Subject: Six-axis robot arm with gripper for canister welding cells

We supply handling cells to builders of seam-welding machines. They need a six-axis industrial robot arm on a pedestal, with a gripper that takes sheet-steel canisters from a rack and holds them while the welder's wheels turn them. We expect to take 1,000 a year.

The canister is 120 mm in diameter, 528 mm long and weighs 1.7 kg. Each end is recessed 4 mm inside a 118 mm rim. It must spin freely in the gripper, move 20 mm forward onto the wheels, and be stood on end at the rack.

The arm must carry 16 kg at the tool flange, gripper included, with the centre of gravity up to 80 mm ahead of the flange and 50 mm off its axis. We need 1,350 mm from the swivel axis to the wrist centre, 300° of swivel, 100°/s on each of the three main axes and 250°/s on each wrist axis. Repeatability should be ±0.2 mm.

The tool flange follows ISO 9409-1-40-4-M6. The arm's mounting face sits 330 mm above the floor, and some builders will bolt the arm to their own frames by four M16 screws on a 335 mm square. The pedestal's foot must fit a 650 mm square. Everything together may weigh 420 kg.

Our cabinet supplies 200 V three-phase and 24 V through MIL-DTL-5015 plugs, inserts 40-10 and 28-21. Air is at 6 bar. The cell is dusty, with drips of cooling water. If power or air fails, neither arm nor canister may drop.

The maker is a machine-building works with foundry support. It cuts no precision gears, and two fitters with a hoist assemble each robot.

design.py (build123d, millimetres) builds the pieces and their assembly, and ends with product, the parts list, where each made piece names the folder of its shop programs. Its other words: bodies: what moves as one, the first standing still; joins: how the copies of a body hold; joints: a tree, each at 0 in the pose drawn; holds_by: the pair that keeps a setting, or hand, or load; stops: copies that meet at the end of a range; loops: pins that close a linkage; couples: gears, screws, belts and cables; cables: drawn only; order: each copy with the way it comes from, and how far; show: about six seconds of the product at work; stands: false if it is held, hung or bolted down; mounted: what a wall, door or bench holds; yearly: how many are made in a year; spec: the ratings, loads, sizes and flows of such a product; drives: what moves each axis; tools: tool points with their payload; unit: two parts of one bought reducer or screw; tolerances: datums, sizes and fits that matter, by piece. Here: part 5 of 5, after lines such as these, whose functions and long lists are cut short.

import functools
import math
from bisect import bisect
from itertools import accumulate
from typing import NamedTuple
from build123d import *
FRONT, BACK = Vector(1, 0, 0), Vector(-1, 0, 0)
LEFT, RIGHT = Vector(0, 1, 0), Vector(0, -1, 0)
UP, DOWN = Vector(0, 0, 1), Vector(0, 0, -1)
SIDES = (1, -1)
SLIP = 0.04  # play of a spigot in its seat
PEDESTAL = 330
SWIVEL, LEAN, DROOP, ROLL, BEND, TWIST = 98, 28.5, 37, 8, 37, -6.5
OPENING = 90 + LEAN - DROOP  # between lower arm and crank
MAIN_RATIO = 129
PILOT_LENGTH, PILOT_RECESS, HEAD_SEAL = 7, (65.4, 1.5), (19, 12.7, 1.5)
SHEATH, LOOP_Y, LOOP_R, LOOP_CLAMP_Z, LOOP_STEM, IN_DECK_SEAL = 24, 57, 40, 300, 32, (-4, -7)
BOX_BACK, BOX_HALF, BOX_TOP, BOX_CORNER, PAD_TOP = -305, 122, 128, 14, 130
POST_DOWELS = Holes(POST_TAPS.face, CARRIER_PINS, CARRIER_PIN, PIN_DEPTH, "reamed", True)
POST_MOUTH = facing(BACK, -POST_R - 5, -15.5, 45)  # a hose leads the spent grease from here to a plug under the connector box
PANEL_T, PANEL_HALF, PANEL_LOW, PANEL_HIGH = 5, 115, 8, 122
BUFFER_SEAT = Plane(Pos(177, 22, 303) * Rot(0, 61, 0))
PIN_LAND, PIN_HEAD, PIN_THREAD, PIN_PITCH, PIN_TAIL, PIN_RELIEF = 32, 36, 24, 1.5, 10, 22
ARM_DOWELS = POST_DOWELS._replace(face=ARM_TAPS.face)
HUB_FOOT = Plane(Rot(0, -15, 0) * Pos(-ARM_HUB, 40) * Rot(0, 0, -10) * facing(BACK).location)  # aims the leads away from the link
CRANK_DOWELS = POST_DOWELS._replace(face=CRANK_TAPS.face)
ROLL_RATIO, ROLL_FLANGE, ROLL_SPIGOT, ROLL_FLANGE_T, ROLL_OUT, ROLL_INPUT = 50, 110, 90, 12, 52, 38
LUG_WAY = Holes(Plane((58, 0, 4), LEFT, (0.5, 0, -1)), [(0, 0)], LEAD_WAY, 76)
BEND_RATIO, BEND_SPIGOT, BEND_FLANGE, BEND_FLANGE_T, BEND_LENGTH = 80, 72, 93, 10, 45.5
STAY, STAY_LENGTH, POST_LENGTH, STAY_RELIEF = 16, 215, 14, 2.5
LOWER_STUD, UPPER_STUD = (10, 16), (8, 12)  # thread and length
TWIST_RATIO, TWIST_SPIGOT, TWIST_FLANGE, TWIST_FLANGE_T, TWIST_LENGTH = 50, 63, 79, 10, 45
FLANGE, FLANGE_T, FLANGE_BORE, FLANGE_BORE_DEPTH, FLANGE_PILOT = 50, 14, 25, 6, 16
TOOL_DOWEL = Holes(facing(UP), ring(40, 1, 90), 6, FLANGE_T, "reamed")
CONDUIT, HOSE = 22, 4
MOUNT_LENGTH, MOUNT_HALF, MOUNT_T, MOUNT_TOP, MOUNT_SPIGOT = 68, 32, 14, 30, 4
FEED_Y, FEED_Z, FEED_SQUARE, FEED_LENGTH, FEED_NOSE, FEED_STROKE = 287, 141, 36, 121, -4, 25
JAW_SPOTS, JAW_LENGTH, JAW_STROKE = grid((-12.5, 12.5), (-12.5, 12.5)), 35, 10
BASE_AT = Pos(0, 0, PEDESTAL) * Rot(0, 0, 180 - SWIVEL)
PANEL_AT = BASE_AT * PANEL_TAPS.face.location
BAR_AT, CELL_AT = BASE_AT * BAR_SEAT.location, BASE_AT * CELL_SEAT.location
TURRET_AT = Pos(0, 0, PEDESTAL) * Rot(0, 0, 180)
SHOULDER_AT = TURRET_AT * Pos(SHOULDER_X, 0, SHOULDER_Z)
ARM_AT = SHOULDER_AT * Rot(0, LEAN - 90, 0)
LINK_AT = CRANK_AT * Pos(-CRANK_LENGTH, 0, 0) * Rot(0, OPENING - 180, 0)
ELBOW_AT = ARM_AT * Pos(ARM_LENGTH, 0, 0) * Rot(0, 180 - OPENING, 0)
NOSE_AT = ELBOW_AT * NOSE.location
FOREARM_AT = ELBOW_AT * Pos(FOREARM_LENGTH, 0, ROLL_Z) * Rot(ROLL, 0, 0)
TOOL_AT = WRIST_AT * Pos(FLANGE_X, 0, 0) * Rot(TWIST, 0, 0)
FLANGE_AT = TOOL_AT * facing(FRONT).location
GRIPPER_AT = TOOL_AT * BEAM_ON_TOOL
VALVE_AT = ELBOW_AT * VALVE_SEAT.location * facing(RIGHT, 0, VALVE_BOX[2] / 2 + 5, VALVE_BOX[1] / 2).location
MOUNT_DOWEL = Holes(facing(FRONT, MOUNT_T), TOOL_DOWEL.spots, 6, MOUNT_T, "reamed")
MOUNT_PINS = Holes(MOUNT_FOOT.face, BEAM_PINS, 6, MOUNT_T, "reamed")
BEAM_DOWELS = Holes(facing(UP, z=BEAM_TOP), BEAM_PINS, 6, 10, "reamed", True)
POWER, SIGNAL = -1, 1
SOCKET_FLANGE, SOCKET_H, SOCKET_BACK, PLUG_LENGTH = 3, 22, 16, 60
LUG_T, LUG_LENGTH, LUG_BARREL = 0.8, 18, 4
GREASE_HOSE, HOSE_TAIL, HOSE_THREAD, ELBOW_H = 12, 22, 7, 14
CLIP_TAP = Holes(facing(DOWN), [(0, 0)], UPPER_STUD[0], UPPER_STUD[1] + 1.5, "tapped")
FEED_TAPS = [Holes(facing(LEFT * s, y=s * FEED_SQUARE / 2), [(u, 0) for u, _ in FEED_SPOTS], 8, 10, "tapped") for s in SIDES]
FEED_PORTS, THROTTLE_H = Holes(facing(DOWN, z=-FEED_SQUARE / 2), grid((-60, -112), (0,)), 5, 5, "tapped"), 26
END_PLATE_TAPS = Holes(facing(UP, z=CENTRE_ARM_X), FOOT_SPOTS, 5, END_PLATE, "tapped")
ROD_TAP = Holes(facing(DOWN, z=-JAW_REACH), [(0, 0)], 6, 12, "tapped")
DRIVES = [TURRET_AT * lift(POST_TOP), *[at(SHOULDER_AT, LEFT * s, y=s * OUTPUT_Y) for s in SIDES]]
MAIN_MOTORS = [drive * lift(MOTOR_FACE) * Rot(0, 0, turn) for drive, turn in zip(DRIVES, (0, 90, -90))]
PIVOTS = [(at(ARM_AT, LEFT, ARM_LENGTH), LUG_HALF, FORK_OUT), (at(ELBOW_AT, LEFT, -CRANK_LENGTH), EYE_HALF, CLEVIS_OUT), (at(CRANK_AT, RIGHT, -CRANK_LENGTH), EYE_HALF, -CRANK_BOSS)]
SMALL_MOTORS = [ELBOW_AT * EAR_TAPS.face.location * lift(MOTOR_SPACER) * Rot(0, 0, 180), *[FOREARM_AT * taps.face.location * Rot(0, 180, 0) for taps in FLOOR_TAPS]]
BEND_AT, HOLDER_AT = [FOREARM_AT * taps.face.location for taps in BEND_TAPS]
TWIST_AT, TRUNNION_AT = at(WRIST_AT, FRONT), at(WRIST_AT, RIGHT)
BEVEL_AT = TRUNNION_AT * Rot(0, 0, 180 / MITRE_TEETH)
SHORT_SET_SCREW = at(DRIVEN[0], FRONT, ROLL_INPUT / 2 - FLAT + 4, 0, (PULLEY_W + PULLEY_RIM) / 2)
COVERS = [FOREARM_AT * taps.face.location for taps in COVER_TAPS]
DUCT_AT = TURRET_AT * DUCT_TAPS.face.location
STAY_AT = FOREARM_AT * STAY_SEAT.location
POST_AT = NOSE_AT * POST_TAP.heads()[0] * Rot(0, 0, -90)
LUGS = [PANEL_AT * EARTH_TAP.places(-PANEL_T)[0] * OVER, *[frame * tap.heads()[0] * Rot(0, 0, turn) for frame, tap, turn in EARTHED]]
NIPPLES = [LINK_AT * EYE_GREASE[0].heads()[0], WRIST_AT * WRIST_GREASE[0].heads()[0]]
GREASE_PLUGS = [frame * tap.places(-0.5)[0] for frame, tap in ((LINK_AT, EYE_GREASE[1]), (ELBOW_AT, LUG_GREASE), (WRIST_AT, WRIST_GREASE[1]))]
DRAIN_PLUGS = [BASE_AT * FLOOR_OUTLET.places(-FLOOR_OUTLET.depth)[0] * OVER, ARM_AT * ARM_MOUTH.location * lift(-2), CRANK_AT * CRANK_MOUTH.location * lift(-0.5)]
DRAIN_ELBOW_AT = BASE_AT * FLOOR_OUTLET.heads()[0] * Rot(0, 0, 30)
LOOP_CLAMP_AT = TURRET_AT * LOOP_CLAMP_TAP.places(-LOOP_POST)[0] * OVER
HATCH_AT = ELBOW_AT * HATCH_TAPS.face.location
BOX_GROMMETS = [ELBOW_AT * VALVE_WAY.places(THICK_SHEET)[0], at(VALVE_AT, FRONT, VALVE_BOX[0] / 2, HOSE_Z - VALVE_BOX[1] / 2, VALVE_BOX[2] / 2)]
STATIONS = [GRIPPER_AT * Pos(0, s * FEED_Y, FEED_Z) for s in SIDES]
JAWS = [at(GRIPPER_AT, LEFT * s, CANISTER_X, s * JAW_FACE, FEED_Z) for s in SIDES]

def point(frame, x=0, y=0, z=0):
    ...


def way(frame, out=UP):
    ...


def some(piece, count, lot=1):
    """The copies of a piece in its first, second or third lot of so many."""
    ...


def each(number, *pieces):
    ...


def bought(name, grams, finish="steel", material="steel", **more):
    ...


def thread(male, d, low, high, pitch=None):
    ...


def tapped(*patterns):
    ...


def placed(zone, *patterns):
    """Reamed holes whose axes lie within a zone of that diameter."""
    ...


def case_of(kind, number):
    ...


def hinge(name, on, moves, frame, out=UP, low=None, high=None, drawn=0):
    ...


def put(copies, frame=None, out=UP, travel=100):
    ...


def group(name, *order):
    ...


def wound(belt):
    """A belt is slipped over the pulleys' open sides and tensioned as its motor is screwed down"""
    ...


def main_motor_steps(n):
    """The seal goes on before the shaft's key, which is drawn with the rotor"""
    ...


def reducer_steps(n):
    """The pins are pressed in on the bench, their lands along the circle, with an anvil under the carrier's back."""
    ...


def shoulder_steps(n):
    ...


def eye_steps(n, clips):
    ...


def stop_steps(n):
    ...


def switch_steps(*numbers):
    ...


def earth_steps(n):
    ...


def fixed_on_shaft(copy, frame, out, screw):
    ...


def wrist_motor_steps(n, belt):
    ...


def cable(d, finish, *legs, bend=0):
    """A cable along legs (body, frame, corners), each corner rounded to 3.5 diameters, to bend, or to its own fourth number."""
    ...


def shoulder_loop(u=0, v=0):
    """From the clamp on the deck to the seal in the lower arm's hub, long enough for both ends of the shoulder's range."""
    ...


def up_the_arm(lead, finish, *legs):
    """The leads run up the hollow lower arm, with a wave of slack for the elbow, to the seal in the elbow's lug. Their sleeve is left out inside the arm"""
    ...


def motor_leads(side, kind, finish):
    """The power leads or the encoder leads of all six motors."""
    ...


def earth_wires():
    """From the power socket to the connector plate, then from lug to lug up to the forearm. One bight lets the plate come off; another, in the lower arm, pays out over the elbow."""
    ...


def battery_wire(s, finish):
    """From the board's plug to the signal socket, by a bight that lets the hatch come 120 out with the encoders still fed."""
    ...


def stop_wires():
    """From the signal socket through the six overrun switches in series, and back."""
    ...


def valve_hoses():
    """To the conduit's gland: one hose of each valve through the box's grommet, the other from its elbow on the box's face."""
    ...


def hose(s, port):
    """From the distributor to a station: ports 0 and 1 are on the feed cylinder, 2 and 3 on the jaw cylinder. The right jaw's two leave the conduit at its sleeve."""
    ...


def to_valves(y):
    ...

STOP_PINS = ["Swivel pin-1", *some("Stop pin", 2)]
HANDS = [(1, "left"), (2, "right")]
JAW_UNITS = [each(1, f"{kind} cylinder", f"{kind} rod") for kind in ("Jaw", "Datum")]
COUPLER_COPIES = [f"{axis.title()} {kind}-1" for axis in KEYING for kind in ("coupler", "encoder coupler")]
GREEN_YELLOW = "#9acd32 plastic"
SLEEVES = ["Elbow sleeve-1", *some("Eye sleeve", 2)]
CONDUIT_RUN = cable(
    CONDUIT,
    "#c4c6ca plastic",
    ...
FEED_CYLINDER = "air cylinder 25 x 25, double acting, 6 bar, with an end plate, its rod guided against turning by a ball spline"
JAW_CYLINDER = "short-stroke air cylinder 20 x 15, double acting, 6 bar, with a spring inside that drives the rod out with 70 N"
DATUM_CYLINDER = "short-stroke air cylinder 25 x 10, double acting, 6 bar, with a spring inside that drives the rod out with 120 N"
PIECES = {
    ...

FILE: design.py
    "Conduit clip": bought("conduit holder 22 on a foot M8", 20, "black plastic", "PA6", threads=tapped(CLIP_TAP)),
    "Feed cylinder": bought(FEED_CYLINDER, 280, "aluminium", "aluminium", threads=tapped(*FEED_TAPS, FEED_PORTS)),
    "Feed rod": bought(FEED_CYLINDER, 160, "blackened steel", threads=tapped(END_PLATE_TAPS)),
    "Throttle": bought("one-way exhaust throttle M5 for a 4 mm hose", 6, "white plastic", "PA6", threads=[thread(True, 5, 0, -4)]),
    "Jaw cylinder": bought(JAW_CYLINDER, 80, "#26262b paint", "aluminium"),
    "Jaw rod": bought(JAW_CYLINDER, 35, threads=tapped(ROD_TAP)),
    "Datum cylinder": bought(DATUM_CYLINDER, 85, "#26262b paint", "aluminium"),
    "Datum rod": bought(DATUM_CYLINDER, 45, threads=tapped(ROD_TAP)),
    "Rest pad": bought("swivel pad 28 on a stem M10 with locknut", 70, "blackened steel", threads=[thread(True, 10, 0, -18)]),
    "Canister": bought("sheet steel canister 120 x 528, the work", 1700, "dark grey steel", prop=True),
}
for pin, (_, _, far) in zip(("Elbow shaft", "Link pin", "Crank pin"), PIVOTS):
    PIECES[pin]["threads"] = [thread(True, PIN_THREAD, 1 - far, -far - PIN_TAIL, PIN_PITCH)]
for stay, length in (("Conduit stay", STAY_LENGTH), ("Conduit post", POST_LENGTH)):
    PIECES[stay]["threads"] = [thread(True, LOWER_STUD[0], -STAY_RELIEF, -LOWER_STUD[1]), thread(True, UPPER_STUD[0], length + STAY_RELIEF, length + UPPER_STUD[1])]


def drive_case(n):
    return [*each(n, "Reducer case", "O-ring", "Motor plate", "Motor O-ring", "Input seal", "Grease nipple", "Vent plug"), *case_of("Main", n), *some("Main motor screw", 4, n)]


def earth_parts(n):
    return [*each(n, "Earth lock washer", "Earth lug"), f"Earth bond screw-{n - 1}"]


def carrier(n):
    return [*each(n, "Reducer carrier", "Pilot O-ring", "Drain plug"), *some("Head seal", 8, n), *some("Carrier screw", 8, n), *some("Carrier dowel", 2, n)]


def stop_parts(n):
    return [STOP_PINS[n - 1], f"Buffer-{n}", *some("Overrun switch", 2, n), *some("Switch screw", 4, n)]


def pin_parts(n):
    return [*each(n, "Pivot spacer", "Locknut"), *some("Pivot cone", 2, n), SLEEVES[n - 1]]


def eye_parts(n):
    return some("Pivot cup", 2, n) + some("Pivot seal", 2, n)


def station_steps(n, s):
    return [
        put(f"Tray-{n}", GRIPPER_AT, DOWN),
        put(each(n, "Rest block", "Docking post"), GRIPPER_AT),
        put(some("Tray screw", 6, n), GRIPPER_AT, DOWN),
        put(f"Rest pad-{n}", GRIPPER_AT),
        group(
            f"station {n}",
            put(each(n, "Feed cylinder", "Feed rod")),
            put(some("Throttle", 2, n), GRIPPER_AT, DOWN),
            group(f"centre arm {n}", put(f"Centre arm-{n}"), put(some("Foot dowel", 2, n), GRIPPER_AT, BACK)),
            put(f"@centre arm {n}", GRIPPER_AT, FRONT),
            put(some("Foot screw", 4, n), GRIPPER_AT, FRONT),
            put(JAW_UNITS[n - 1], GRIPPER_AT, LEFT * s),
            put(some("Jaw screw", 4, n), GRIPPER_AT, LEFT * s),
            put(f"Centre shim-{n}", GRIPPER_AT, RIGHT * s),
            group(f"live centre {n}", put(f"Centre disc-{n}"), put(each(n, "Centre inner ring", "Centre outer ring"), GRIPPER_AT, LEFT * s), put(f"Centre circlip-{n}", GRIPPER_AT, LEFT * s)),
            put(f"@live centre {n}", GRIPPER_AT, RIGHT * s),
            put(f"Centre screw-{n}", GRIPPER_AT, RIGHT * s),
            put(f"Upright-{n}", GRIPPER_AT, LEFT * s),
            put(some("Feed screw", 2, n), GRIPPER_AT, LEFT * s),
        ),
    ]


product = {
    "name": "Six-axis parallel-link industrial robot, 16 kg",
    "yearly": 1000,
    "pieces": PIECES,
    "bodies": {
        "base": ["Foot plate-1", "Base-1", *carrier(1)],
        "turret": [*each(1, "Turret", "Duct cover", "Motor guard", "Deck clamp", "Loop clamp", "Front buffer", "Cheek cap", "Left deck seal", "Right deck seal"), *some("Duct screw", 4), *some("Guard screw", 3), *some("Hub screw", 12), *some("Cheek screw", 24)]
        + [*stop_parts(2), *earth_parts(3), *some("Cheek grommet", 2), *some("Deck plug", 4), *drive_case(1), *drive_case(2), *drive_case(3)],
        **{f"{axis} rotor": each(n, "Main rotor", "Input gear", "Gear screw") for n, axis in enumerate(("swivel", "shoulder", "elbow"), 1)},
        "lower arm": [*each(1, "Lower arm", "Support outer ring", "Elbow shaft"), *carrier(2), *pin_parts(1), *some("Elbow cap", 2), *some("Cap screw", 8)]
        + [*stop_parts(3), "Arm seal-1", *earth_parts(4)],
        "crank": [*each(1, "Crank", "Support inner ring", "Crank pin"), *carrier(3), *pin_parts(3)],
        "link": ["Link-1", "Grease nipple-4", "Vent plug-4", *eye_parts(2), *eye_parts(3), *some("Circlip", 2, 2)],
        "upper arm": [*each(1, "Elbow housing", "Link pin", "Ear cap", "Roll housing", "Roll case", "Neck seal", "Roll belt", "Valve box", "Valve block", "Valve lid", "Conduit post", "Conduit gland"), "Support outer ring-2"]
        + [*eye_parts(1), *pin_parts(2), *some("Circlip", 2), *case_of("Roll", 1), *some("Housing washer", 8), *some("Housing screw", 8), *some("Roll case screw", 8), *some("Roll motor screw", 4)]
        + [*some("Box grommet", 2), *some("Box screw", 2), *some("Silencer", 3), *some("Hose elbow", 3), *some("Lid screw", 2), *each(1, "Motor spacer", "Belt hatch"), *some("Motor washer", 4), *some("Hatch washer", 4), *some("Hatch screw", 4)]
        + [*each(1, "Lug seal", "Flank grommet"), "Vent plug-5", *earth_parts(5), *earth_parts(7), *COUPLER_COPIES, *some("Coupler screw", 6)],
        "roll rotor": each(1, "Roll rotor", "Motor pulley", "Set screw"),
        "roll input": ["Roll wave generator-1", "Roll pulley-1", "Short set screw-1"],
        "forearm": [*each(1, "Forearm", "Roll flexspline", "Roll shaft", "Cable sleeve", "Bulkhead bung", "Bend case", "Bearing holder", "Wrist outer ring", "Bend belt", "Twist belt", "Conduit stay", "Conduit clip")]
        + ["Support inner ring-2", *each(1, "Neck ring", "Neck dowel"), *earth_parts(6), *case_of("Wrist", 1), *case_of("Wrist", 2), *some("Motor bracket", 2), *some("Forearm cover", 2)]
        + [*some("Roll shaft screw", 8), *some("Neck screw", 6), *some("Wrist motor screw", 8), *some("Bracket screw", 8), *some("Cover screw", 20), *some("Fork screw", 16)],
        "bend rotor": ["Wrist rotor-1", "Motor pulley-2", "Set screw-2"],
        "bend input": ["Bend wave generator-1", "Wrist pulley-1", "Set screw-4"],
        "twist rotor": ["Wrist rotor-2", "Motor pulley-3", "Set screw-3"],
        "bevel shaft": ["Bevel shaft-1", "Shaft clip-1", "Wrist pulley-2", "Set screw-5", "Mitre gear-2", "Set screw-7", *some("Shaft key", 2), *some("Bevel inner ring", 2)],
        "wrist": [*each(1, "Wrist body", "Bend flexspline", "Trunnion", "Wrist inner ring", "Bearing spacer", "Bevel circlip", "Twist case", "Flange seal", "Bevel seal"), "Grease nipple-5", "Vent plug-6", *some("Bevel outer ring", 2)]
        + [*some("Wrist washer", 8), *some("Wrist screw", 8), *some("Trunnion screw", 6), *some("Twist case screw", 8)],
        "twist input": ["Twist wave generator-1", "Mitre gear-1", "Set screw-6"],
        "tool": [*each(1, "Tool flange", "Twist flexspline", "Gripper mount", "Gripper beam", "Air distributor"), *some("Distributor screw", 2), *some("Flange screw", 6), *some("Beam dowel", 6), *some("Tray screw", 12)]
        + [copy for piece in ("Flange dowel", "Upright", "Tray", "Rest block", "Rest pad", "Docking post", "Feed cylinder") for copy in some(piece, 2)]
        + [copy for piece in ("Tool screw", "Beam screw", "Upright screw", "Feed screw", "Throttle") for copy in some(piece, 4)],
        # The yoke ties the two feed rods together
        "feed": [*some("Feed rod", 2), *some("Centre arm", 2), *each(1, "Jaw cylinder", "Datum cylinder"), *some("Jaw screw", 8), *some("Foot screw", 8), *some("Foot dowel", 4), *some("Yoke screw", 4), "Feed yoke-1"],
        **{f"{side} jaw": [JAW_UNITS[n - 1][1], *each(n, "Centre shim", "Centre inner ring", "Centre screw")] for n, side in HANDS},
        "left centre": each(1, "Centre disc", "Centre outer ring", "Centre circlip"),
        "right centre": [*each(2, "Centre disc", "Centre outer ring", "Centre circlip"), "Canister-1"],
    },
    "joins": [
        # MAG fillet and butt welds
        *[[plate, half, "weld"] for plate in ("Foot plate-1", "Top plate-1") for half in some("Column half", 2)],
        [*some("Column half", 2), "weld"],
        # Dowels (m6), lip seals and sealing caps are drawn without their oversize
        *[[dowel, "Top plate-1", "press"] for dowel in some("Base dowel", 2)],
        *[[dowel, "Tool flange-1", "press"] for dowel in some("Flange dowel", 2)],
        *[[dowel, f"Reducer carrier-{n}", "press"] for n in (1, 2, 3) for dowel in some("Carrier dowel", 2, n)],
        *[[dowel, "Gripper beam-1", "press"] for dowel in some("Beam dowel", 6)],
        *[[dowel, f"Centre arm-{n}", "press"] for n in (1, 2) for dowel in some("Foot dowel", 2, n)],
        ["Neck dowel-1", "Roll shaft-1", "press"],
        ["Crank pin-1", "Crank-1", "press"],
        *[[standoff, "Battery hatch-1", "press"] for standoff in some("Standoff", 2)],  # clinched
        *[[part, "Elbow housing-1", "press"] for part in [*eye_parts(1), "Ear cap-1"]],
        *[[part, "Link-1", "press"] for part in eye_parts(2) + eye_parts(3)],
        *[[grommet, "Valve box-1", "snap"] for grommet in some("Box grommet", 2)],
        *[[grommet, "Turret-1", "snap"] for grommet in some("Cheek grommet", 2)],
        ["Flank grommet-1", "Elbow housing-1", "snap"],
        *[[part, "Turret-1", "press"] for part in each(1, "Left deck seal", "Right deck seal", "Cheek cap")],
        ["Arm seal-1", "Lower arm-1", "press"],
        ["Lug seal-1", "Elbow housing-1", "press"],
        *[[pin, seat, "press"] for pin, seat in zip(STOP_PINS, each(1, "Stop bar", "Turret", "Lower arm"))],
        *[[f"Buffer-{n}", pin, "press"] for n, pin in enumerate(STOP_PINS, 1)],
        *[[*each(n, "Centre outer ring", "Centre disc"), "press"] for n, _ in HANDS],
        ["Support outer ring-1", "Lower arm-1", "glue"],
        ["Support inner ring-1", "Crank-1", "press"],
        ["Support outer ring-2", "Roll housing-1", "press"],
        ["Support inner ring-2", "Roll shaft-1", "press"],
        *[[*each(n, "Input seal", "Main stator"), "press"] for n in (1, 2, 3)],
        ["Neck seal-1", "Roll housing-1", "press"],
        ["Cable sleeve-1", "Roll shaft-1", "snap"],
        ["Bulkhead bung-1", "Forearm-1", "press"],
        ["Wrist outer ring-1", "Bearing holder-1", "press"],
        ["Wrist inner ring-1", "Trunnion-1", "press"],
        ["Flange seal-1", "Wrist body-1", "press"],
        ["Bevel seal-1", "Trunnion-1", "press"],
        *[[outer, "Trunnion-1", "press"] for outer in some("Bevel outer ring", 2)],
        *[[inner, "Bevel shaft-1", "press"] for inner in some("Bevel inner ring", 2)],
    ],

    # The ranges are the bare robot's. The controller's zones keep the forearm off floor and pedestal, and this gripper off the forearm
    # and the conduit's stay, which it can meet once the wrist is bent up by more than 10 degrees.
    # With the conduit on they hold roll to 90 each way and twist to -45 and 135, which takes 1200 of its 1290; the work cycle takes 1040.
    # At both ends swivel, shoulder and linkage trip a switch half a degree past the range, and meet a buffer one degree past it. The wrist's axes have the controller's limits.
    "joints": [
        hinge("swivel", "base", "turret", DRIVES[0], UP, -170, 170, SWIVEL),
        hinge("shoulder", "turret", "lower arm", SHOULDER_AT, LEFT, -90, 150, LEAN),
        # The linkage opens from 30 to 158 degrees; with the shoulder's travel the forearm reaches from over 150 above level to over 125 below.
        # The crank's reducer and motor sit on the turret; the hinge is on the lower arm, which bounds its range
        hinge("elbow", "lower arm", "crank", SHOULDER_AT, RIGHT, 30, 158, OPENING),
        hinge("elbow pivot", "lower arm", "upper arm", ELBOW_AT, RIGHT),
        hinge("link eye", "crank", "link", LINK_AT, LEFT),
        hinge("roll", "upper arm", "forearm", NOSE_AT, UP, -180, 180, ROLL),
        hinge("bend", "forearm", "wrist", FOREARM_AT, RIGHT, -135, 135, BEND),
        hinge("twist", "wrist", "tool", FLANGE_AT, UP, -350, 350, TWIST),
        *[hinge(f"{axis} rotor", "turret", f"{axis} rotor", frame) for axis, frame in zip(("swivel", "shoulder", "elbow"), MAIN_MOTORS)],
        hinge("roll input", "upper arm", "roll input", NOSE_AT),
        hinge("roll rotor", "upper arm", "roll rotor", SMALL_MOTORS[0], DOWN),
        hinge("bend input", "forearm", "bend input", BEND_AT, DOWN),
        hinge("bend rotor", "forearm", "bend rotor", SMALL_MOTORS[1]),
        hinge("twist input", "wrist", "twist input", TWIST_AT),
        hinge("bevel shaft", "wrist", "bevel shaft", BEVEL_AT),
        hinge("twist rotor", "forearm", "twist rotor", SMALL_MOTORS[2], DOWN),
        {"name": "feed", "type": "slide", "on": "tool", "moves": "feed", "at": point(STATIONS[0]), "axis": way(GRIPPER_AT, FRONT), "range": [0, FEED_STROKE]},
        *[{"name": jaw, "type": "slide", "on": "feed", "moves": jaw, "at": point(frame), "axis": way(frame), "range": [0, JAW_STROKE]} for jaw, frame in zip(("left jaw", "right jaw"), JAWS)],
        # The welding wheels turn the canister, and with it the discs
        *[{**hinge(f"{side} centre", f"{side} jaw", f"{side} centre", JAWS[n - 1]), "holds_by": "load"} for n, side in HANDS],
    ],
    "stops": [
        *[{"joint": "feed", "at": end, "between": each(1, "Feed rod", "Feed cylinder")} for end in (0, FEED_STROKE)],
        {"joint": "left jaw", "at": 0, "between": each(1, "Centre disc", "Canister")},
        {"joint": "right jaw", "at": 0, "between": JAW_UNITS[1][::-1]},
        *[{"joint": f"{side} jaw", "at": JAW_STROKE, "between": JAW_UNITS[n - 1][::-1]} for n, side in HANDS],
    ],
    "loops": [{"between": ["link", "upper arm"], "at": point(PIVOTS[1][0]), "axis": way(PIVOTS[1][0])}],
    # The elbow's rotor also turns with the shoulder, and the twist's rotor with the bend
    "couples": [
        *[{"follows": f"{axis} rotor", "drive": axis, "ratio": sign * MAIN_RATIO, "between": each(n, "Input gear", "Reducer carrier"), "unit": True} for n, axis, sign in ((1, "swivel", -1), (2, "shoulder", 1), (3, "elbow", 1))],
        *[{"follows": f"{axis} input", "drive": axis, "ratio": -ratio, "between": each(1, f"{axis.title()} wave generator", f"{axis.title()} flexspline"), "unit": True} for axis, ratio in (("roll", ROLL_RATIO), ("bend", BEND_RATIO), ("twist", TWIST_RATIO))],
        {"follows": "roll rotor", "drive": "roll input", "between": ["Motor pulley-1", "Roll pulley-1"], "belt": "Roll belt-1"},
        {"follows": "bend rotor", "drive": "bend input", "between": ["Motor pulley-2", "Wrist pulley-1"], "belt": "Bend belt-1"},
        {"follows": "bevel shaft", "drive": "twist input", "ratio": -1, "between": ["Mitre gear-2", "Mitre gear-1"]},
        {"follows": "twist rotor", "drive": "bevel shaft", "between": ["Motor pulley-3", "Wrist pulley-2"], "belt": "Twist belt-1"},
    ],
    "drives": [
        # 8.3 N m x 129 x 0.8, and 23 N m at the peak, held to what the reducer bears
        {"joint": "swivel", "by": each(1, "Main stator", "Main rotor"), "rated": 780, "peak": 1900, "speed": 120, "brake": True},
        {"joint": "shoulder", "by": each(2, "Main stator", "Main rotor"), "rated": 780, "peak": 1900, "speed": 120, "brake": True},
        {"joint": "elbow", "by": each(3, "Main stator", "Main rotor"), "rated": 780, "peak": 1900, "speed": 120, "brake": True, "with": "shoulder"},
        # 1.27 N m x 1.6 x 50, 0.64 N m x 80 and 0.64 N m x 50, each x 0.7, likewise
        {"joint": "roll", "by": each(1, "Roll stator", "Roll rotor"), "rated": 51, "peak": 127, "speed": 300, "brake": True},
        {"joint": "bend", "by": each(1, "Wrist stator", "Wrist rotor"), "rated": 35, "peak": 96, "speed": 300, "brake": True},
        {"joint": "twist", "by": each(2, "Wrist stator", "Wrist rotor"), "rated": 21, "peak": 44, "speed": 450, "brake": True, "with": "bend"},
        # Each cylinder, at 6 bar
        {"joint": "feed", "by": each(1, "Feed cylinder", "Feed rod"), "rated": 220, "peak": 290, "speed": 200},
        {"joint": "left jaw", "by": JAW_UNITS[0], "rated": 120, "peak": 185, "speed": 100},
        {"joint": "right jaw", "by": JAW_UNITS[1], "rated": 190, "peak": 290, "speed": 100},
    ],
    "tools": [{"on": "Tool flange-1", "at": point(TOOL_AT), "payload_kg": 16}],
    # Rails, all from the cabinet, which holds breaker, fuses, amplifiers, contactors, brake relays and the two-channel stop circuit of the fenced cell:
    #   200 V three-phase from six amplifiers, which trip on overload: Power socket, one power lead to each motor
    #     a main motor, 11 A rated and 28 A for moments: three 46 A contacts, lead of 4 x 1.5 mm2 (18 A steady) with the brake's pair
    #     roll, 2.8 and 8.5 A, bend and twist, 2 and 6 A: three 13 A contacts, lead of 6 x 0.34 mm2 (4 A steady)
    #   24 V 3 A for the six brakes, which close when the stop button, the gate or an overrun switch drops the contactors: seven 13 A contacts of the Power socket, power leads
    #   5 V 1 A for the six encoders, with 3.6 V from the battery board when the cabinet is off: Signal socket, one screened encoder lead to each motor
    #   24 V 0.1 A through the six overrun switches in series to the stop circuit: Signal socket, two-core stop wires
    #   24 V 0.3 A for three valves and the pressure switch, which stops the robot: eight contacts of the Signal socket, valve lead; air at 6 bar: Air inlet, air line, valve block, conduit, distributor, cylinders
    # The leads of roll, bend and twist part at the belt hatch. Three clamps and the seals in deck, arm and elbow grip the bundle on both sides of each main joint.
    # Earth: an 80 A contact of the Power socket and the outer stud; plate, base, turret, lower arm, elbow housing and forearm each have a lug on a serrated washer on bare metal.
    "cables": [
        # From the cabinet
        cable(34, "#6f7782 plastic", ("base", BASE_AT, [(BOX_BACK - PANEL_T - PLUG_LENGTH, 34, 54), (-495, 34, 54), (-495, 30, -100), (-480, 80, 17 - PEDESTAL), (-640, 130, 17 - PEDESTAL)])),
        cable(30, "#8b9099 plastic", ("base", BASE_AT, [(BOX_BACK - PANEL_T - PLUG_LENGTH, -40, 54), (-485, -36, 54), (-480, 50, 15 - PEDESTAL), (-640, 90, 15 - PEDESTAL)])),
        cable(12, "#9a9a9a plastic", ("base", BASE_AT, [(-342, -10, 98), (-400, -12, 98), (-500, -25, 60), (-510, 40, 6 - PEDESTAL), (-640, 60, 6 - PEDESTAL)])),
        cable(5, GREEN_YELLOW, ("base", LUGS[-1], [(LUG_LENGTH, 0, 5), (LUG_LENGTH + 16, 0, 5)]), ("base", BASE_AT, [(-345, -6, 78), (-440, -14, 66), (-497, -33, 10), (-497, -31, -50), (-497, 25, 3 - PEDESTAL), (-640, 35, 3 - PEDESTAL)])),
        cable(3, "black plastic", ("base", BASE_AT, [(x, y, -25) for x, y in ((-463, -28), (-466, -37), (-503, -38), (-513, -3), (-468, 4), (-463, -27))])),  # the tie round them
        # Battery, overrun switches and earth
        battery_wire(1, "red plastic"),
        battery_wire(-1, "black plastic"),
        *stop_wires(),
        *earth_wires(),
        # Power and encoder leads of the motors, valve lead and air
        *motor_leads(POWER, "power", "black rubber"),
        *motor_leads(SIGNAL, "encoder", "#303034 plastic"),
        up_the_arm("valves", "grey plastic", to_valves(4)),
        up_the_arm("air", "blue plastic", to_valves(-4)),
        cable(SHEATH, "#26262b plastic", ("turret", TURRET_AT, shoulder_loop()[:4]), ("lower arm", TURRET_AT, shoulder_loop()[4:]), bend=LOOP_R),  # the braided sleeve round the shoulder's loop
        # The swivel's grease hose
        cable(GREASE_HOSE, "white plastic", ("base", BASE_AT * POST_MOUTH.location, [(0, 0, HOSE_TAIL), (0, 0, 95)]), ("base", DRAIN_ELBOW_AT, [(55, 0, ELBOW_H), (HOSE_TAIL, 0, ELBOW_H)])),
        # Two hoses from each valve (feed, left jaw, right jaw) run through the conduit; inside it they are left out
        *valve_hoses(),
        CONDUIT_RUN,
        {"d": CONDUIT + 6, "finish": "#b4b8bc plastic", "through": CONDUIT_RUN["through"][11:15]},  # a chafing sleeve, where it passes the wrist
        *[hose(s, port) for s in SIDES for port in range(4)],
    ],
    "order": [
        put("Foot plate-1"),
        put("Column half-1", BASE_AT),
        put("Column half-2", BASE_AT, UP, 350),
        put("Top plate-1", BASE_AT),
        put(some("Anchor", 4) + some("Base dowel", 2), BASE_AT),
        put("Base-1", BASE_AT),
        put(some("Base screw", 4) + ["Base clamp-1"], BASE_AT, UP, 200),
        *earth_steps(2),
        put("Drain fitting-1", BASE_AT, BACK, 40),
        put("Drain elbow-1", BASE_AT, UP, 30),
        put("Drain plug-1", DRAIN_PLUGS[0]),
        group("swivel stop", put("Stop bar-1"), *stop_steps(1)),
        put("@swivel stop", BASE_AT, RIGHT, 250),
        put(some("Bar screw", 2) + ["Pilot O-ring-1"], BASE_AT, UP, 200),
        *switch_steps(1, 2),
        put("Switch hood-1", BASE_AT),
        put(some("Hood screw", 2), BASE_AT),
        group(
            "turret",
            put("Turret-1"),
            put(each(1, "Left deck seal", "Right deck seal", "Deck clamp"), TURRET_AT, DOWN, 150),
            *earth_steps(3),
            group("swivel plate", put("Motor plate-1"), put(each(1, "Vent plug", "Grease nipple"), TURRET_AT)),
            put("@swivel plate", TURRET_AT, DOWN),
            group("swivel reducer", *reducer_steps(1), put("O-ring-1", TURRET_AT)),
            put("@swivel reducer", TURRET_AT, DOWN),
            put(some("Hub screw", 12), TURRET_AT, DOWN),
        ),
        put("@turret", TURRET_AT, UP, 200),
        put(some("Head seal", 8), TURRET_AT, UP, 700),
        put(some("Carrier screw", 8) + some("Deck plug", 4), TURRET_AT, UP, 700),
        put("Front buffer-1", TURRET_AT * BUFFER_SEAT.location),
        put("Loop clamp-1", LOOP_CLAMP_AT, UP, 30),
        *main_motor_steps(1),
        *stop_steps(2),
        put("Cheek cap-1", TURRET_AT, LEFT),
        *switch_steps(3, 4),
        group("link", put("Link-1"), *eye_steps(2, [3]), *eye_steps(3, [4]), put("Grease nipple-4", NIPPLES[0]), put("Vent plug-4", GREASE_PLUGS[0])),
        group(
            "linkage",
            put("Crank-1"),
            put("Crank pin-1", ARM_AT, RIGHT, 150),
            put("@link", ARM_AT, LEFT),
            put("Locknut-3", ARM_AT, LEFT),
            put(each(1, "Support inner ring", "Support outer ring"), ARM_AT, LEFT),
            put("Lower arm-1", ARM_AT, LEFT, 150),
            put("Arm seal-1", ARM_AT * HUB_FOOT.location, UP, 30),
            *[put(f"Drain plug-{n}", DRAIN_PLUGS[n - 1], UP, 30) for n in (2, 3)],
            *earth_steps(4),
            *stop_steps(3),
            *switch_steps(5, 6),
        ),
        put("@linkage", TURRET_AT, UP, 300),
        *shoulder_steps(2),
        *shoulder_steps(3),
        put("Motor guard-1", TURRET_AT, LEFT, 200),
        put(some("Guard screw", 3), TURRET_AT, LEFT, 200),
        group(
            "upper arm",
            put("Elbow housing-1"),
            *eye_steps(1, [1, 2]),
            put("Vent plug-5", GREASE_PLUGS[1]),
            put("Lug seal-1", ELBOW_AT * LUG_WAY.face.location),
            put("Flank grommet-1", ELBOW_AT, LEFT),
            *earth_steps(5),
            *earth_steps(7),
            group("roll reducer", put(each(1, "Roll case", "Roll flexspline", "Roll wave generator")), put("Roll pulley-1", NOSE_AT, DOWN), put("Short set screw-1", SHORT_SET_SCREW, UP, 30)),
            put("@roll reducer", NOSE_AT),
            put(some("Roll case screw", 8), NOSE_AT),
            group("roll motor", put(case_of("Roll", 1) + ["Roll rotor-1"]), put("Motor spacer-1", NOSE_AT), *fixed_on_shaft("Motor pulley-1", NOSE_AT, UP, 1)),
            put("@roll motor", NOSE_AT, DOWN, 300),
            wound("Roll belt-1"),
            put(some("Motor washer", 4), NOSE_AT, DOWN, 300),
            put(some("Roll motor screw", 4), NOSE_AT, DOWN, 300),
            put("Ear cap-1", NOSE_AT),
            group("roll shaft", put("Roll shaft-1"), put("Cable sleeve-1", NOSE_AT, DOWN), put("Neck dowel-1", NOSE_AT)),
            put("@roll shaft", NOSE_AT, UP, 150),
            put(some("Roll shaft screw", 8), NOSE_AT, UP, 300),
            put("Roll housing-1", NOSE_AT, UP, 350),
            *[put(some(name, 8), NOSE_AT, UP, 350) for name in ("Housing washer", "Housing screw")],
            put(each(2, "Support inner ring", "Support outer ring"), NOSE_AT),
            put("Neck seal-1", NOSE_AT),
        ),
        put("@upper arm", ELBOW_AT, UP, 150),
        put(["Elbow shaft-1", "Link pin-1"], ARM_AT, LEFT, 250),
        put(some("Locknut", 2), ARM_AT, RIGHT),
        *[step for n, s in enumerate(SIDES, 1) for step in (put(f"Elbow cap-{n}", ARM_AT, LEFT * s), put(some("Cap screw", 4, n), ARM_AT, LEFT * s))],
        put("Forearm-1", NOSE_AT),
        put("Neck ring-1", FOREARM_AT, LEFT),
        put(some("Neck screw", 6), NOSE_AT, UP, 480),
        put("Bulkhead bung-1", NOSE_AT, UP, 200),
        *earth_steps(6),
        group("wrist body", put("Wrist body-1"), put("Grease nipple-5", NIPPLES[1]), put("Vent plug-6", GREASE_PLUGS[2])),
        put("@wrist body", NOSE_AT, UP, 150),
        put(each(1, "Bend case", "Bend flexspline", "Bend wave generator"), BEND_AT),
        put(some("Fork screw", 8), BEND_AT),
        put(some("Wrist washer", 8), TRUNNION_AT, UP, 120),
        put(some("Wrist screw", 8), TRUNNION_AT, UP, 120),
        *fixed_on_shaft("Wrist pulley-1", BEND_AT, UP, 4),
        group(
            "trunnion",
            put("Bevel shaft-1"),
            put(each(1, "Bevel inner ring", "Bevel outer ring"), BEVEL_AT),
            put("Bearing spacer-1", BEVEL_AT),
            put(each(2, "Bevel inner ring", "Bevel outer ring"), BEVEL_AT),
            put("Shaft clip-1", BEVEL_AT, BACK),
            put("Trunnion-1", BEVEL_AT),
            put("Bevel circlip-1", BEVEL_AT, DOWN),
            put("Bevel seal-1", BEVEL_AT),
            put(some("Shaft key", 2), BEVEL_AT, BACK),
            *fixed_on_shaft("Mitre gear-2", BEVEL_AT, DOWN, 7),
        ),
        put("@trunnion", TRUNNION_AT),
        put(some("Trunnion screw", 6), TRUNNION_AT),
        group("bearing holder", put("Bearing holder-1"), put(each(1, "Wrist inner ring", "Wrist outer ring"), HOLDER_AT, DOWN)),
        put("@bearing holder", HOLDER_AT),
        put(some("Fork screw", 8, 2), HOLDER_AT),
        *fixed_on_shaft("Wrist pulley-2", BEVEL_AT, UP, 5),
        group("twist reducer", put(each(1, "Twist case", "Twist flexspline", "Twist wave generator")), *fixed_on_shaft("Mitre gear-1", TWIST_AT, DOWN, 6)),
        put("@twist reducer", TWIST_AT),
        put(some("Twist case screw", 8), TWIST_AT),
        group("flange", put("Tool flange-1"), put("Flange dowel-1", TWIST_AT, DOWN), put("Flange dowel-2", TWIST_AT)),
        put("@flange", TWIST_AT),
        put(some("Flange screw", 6) + ["Flange seal-1"], TWIST_AT),
        *wrist_motor_steps(1, "Bend belt-1"),
        *wrist_motor_steps(2, "Twist belt-1"),
        *[step for n, frame in enumerate(COVERS, 1) for step in (put(f"Forearm cover-{n}", frame), put(some("Cover screw", 10, n), frame))],
        group("belt hatch", put("Belt hatch-1"), put(COUPLER_COPIES, HATCH_AT, DOWN), put(some("Coupler screw", 6), HATCH_AT)),
        put("@belt hatch", HATCH_AT),
        *[put(some(name, 4), ELBOW_AT, RIGHT) for name in ("Hatch washer", "Hatch screw")],
        put("Duct cover-1", DUCT_AT),
        put(some("Duct screw", 4), DUCT_AT),
        group(
            "connector plate",
            put("Connector plate-1"),
            *[put(part, PANEL_AT) for part in each(8, "Earth lock washer", "Earth lug")],
            put(each(1, "Power socket", "Signal socket", "Air inlet", "Earth screw"), PANEL_AT),
            put(some("Power socket screw", 4) + some("Socket screw", 4), PANEL_AT),
            *[put(part, PANEL_AT, DOWN) for part in each(1, "Inlet nut", "Earth lock washer", "Earth lug", "Earth nut")],
        ),
        put("@connector plate", PANEL_AT),
        put(some("Panel screw", 4), PANEL_AT),
        put(each(1, "Power plug", "Signal plug"), PANEL_AT),
        group("battery hatch", put("Battery hatch-1"), put(some("Standoff", 2), CELL_AT), put("Battery board-1", CELL_AT, DOWN), put(some("Board screw", 2), CELL_AT, DOWN)),
        put("@battery hatch", CELL_AT),
        put(some("Battery screw", 4), CELL_AT),
        put("Valve box-1", VALVE_AT, LEFT),
        {"put": some("Box screw", 2) + ["Box grommet-1"], "path": [way(VALVE_AT, LEFT * 20), way(VALVE_AT, UP * 100)]},
        put("Box grommet-2", BOX_GROMMETS[1], UP, 30),
        put("Valve block-1", VALVE_AT),
        put(some("Silencer", 3) + some("Hose elbow", 3), VALVE_AT, DOWN),
        put("Valve lid-1", VALVE_AT, LEFT, 130),
        put(some("Lid screw", 2), VALVE_AT),
        put("Conduit post-1", POST_AT),
        put("Conduit gland-1", POST_AT),
        put("Conduit stay-1", STAY_AT),
        put("Conduit clip-1", STAY_AT),
        put("Gripper mount-1", TWIST_AT),
        put(some("Tool screw", 4), TWIST_AT),
        group("beam", put("Gripper beam-1"), put(some("Beam dowel", 2), GRIPPER_AT)),
        put("@beam", GRIPPER_AT, DOWN),
        put(some("Beam screw", 4), GRIPPER_AT),
        put("Air distributor-1", GRIPPER_AT, BACK, 50),
        put(some("Distributor screw", 2), GRIPPER_AT, BACK, 50),
        *station_steps(1, 1),
        *station_steps(2, -1),
        group(
            "stations",
            put("@station 2"),
            put("Canister-1", GRIPPER_AT, LEFT),  # in use the jaws open and take it from the rack
            put("@station 1", GRIPPER_AT, LEFT),
            put("Feed yoke-1", GRIPPER_AT, DOWN, 200),
            put(some("Yoke screw", 4), GRIPPER_AT, DOWN, 220),
        ),
        put("@stations", GRIPPER_AT, UP, 120),
        *[put(copies, GRIPPER_AT, LEFT * s) for n, s in enumerate(SIDES, 1) for copies in (some("Upright screw", 2, n), some("Beam dowel", 2, n + 1))],
    ],
    "show": [
        {"move": {"shoulder": -30, "elbow": 10, "bend": -40}, "seconds": 0.8},
        {"move": {"swivel": -100, "roll": -60, "twist": 60}, "seconds": 1.2},
        {"move": {"shoulder": 20, "elbow": 30, "roll": 0, "bend": -70, "twist": 90}, "seconds": 1.1},
        {"move": {"swivel": -40, "shoulder": -25, "elbow": 5, "bend": -30, "twist": 0}, "seconds": 1.1},
        {"move": {"swivel": 0, "shoulder": 0, "elbow": 0, "bend": 0}, "seconds": 1},
        {"move": {"feed": FEED_STROKE}, "seconds": 0.4},
        {"move": {"feed": 0}, "seconds": 0.4},
    ],
    "tolerances": {
        # Pin holes and the pilot that they go with
        **{link: {"features": [*placed(0.04, pins), {"at": point(pins.face.location, z=-PILOT_LENGTH / 2), "position": 0.04}]} for link, pins in (("Base", POST_DOWELS), ("Lower arm", ARM_DOWELS), ("Crank", CRANK_DOWELS))},
        "Tool flange": {"features": [*placed(0.02, TOOL_DOWEL), {"at": [0, 0, -FLANGE_BORE_DEPTH / 2], "position": 0.02}]},
        "Gripper mount": {"features": [*placed(0.02, MOUNT_DOWEL, MOUNT_PINS), {"at": [-MOUNT_SPIGOT / 2, 0, (FLANGE_BORE - SLIP) / 2], "position": 0.025}]},
        "Gripper beam": {"features": placed(0.02, BEAM_DOWELS)},
        # Each upright is screwed to its end of the beam, and their pin holes are reamed through both
        "together": [["Gripper beam", "Upright"]],
    },
    "stands": False,
    "mounted": ["Foot plate-1", *some("Anchor", 4)],
    "spec": {"grams": 377000, "mates": [["Tool flange-1", "PCD 40"]]},
}
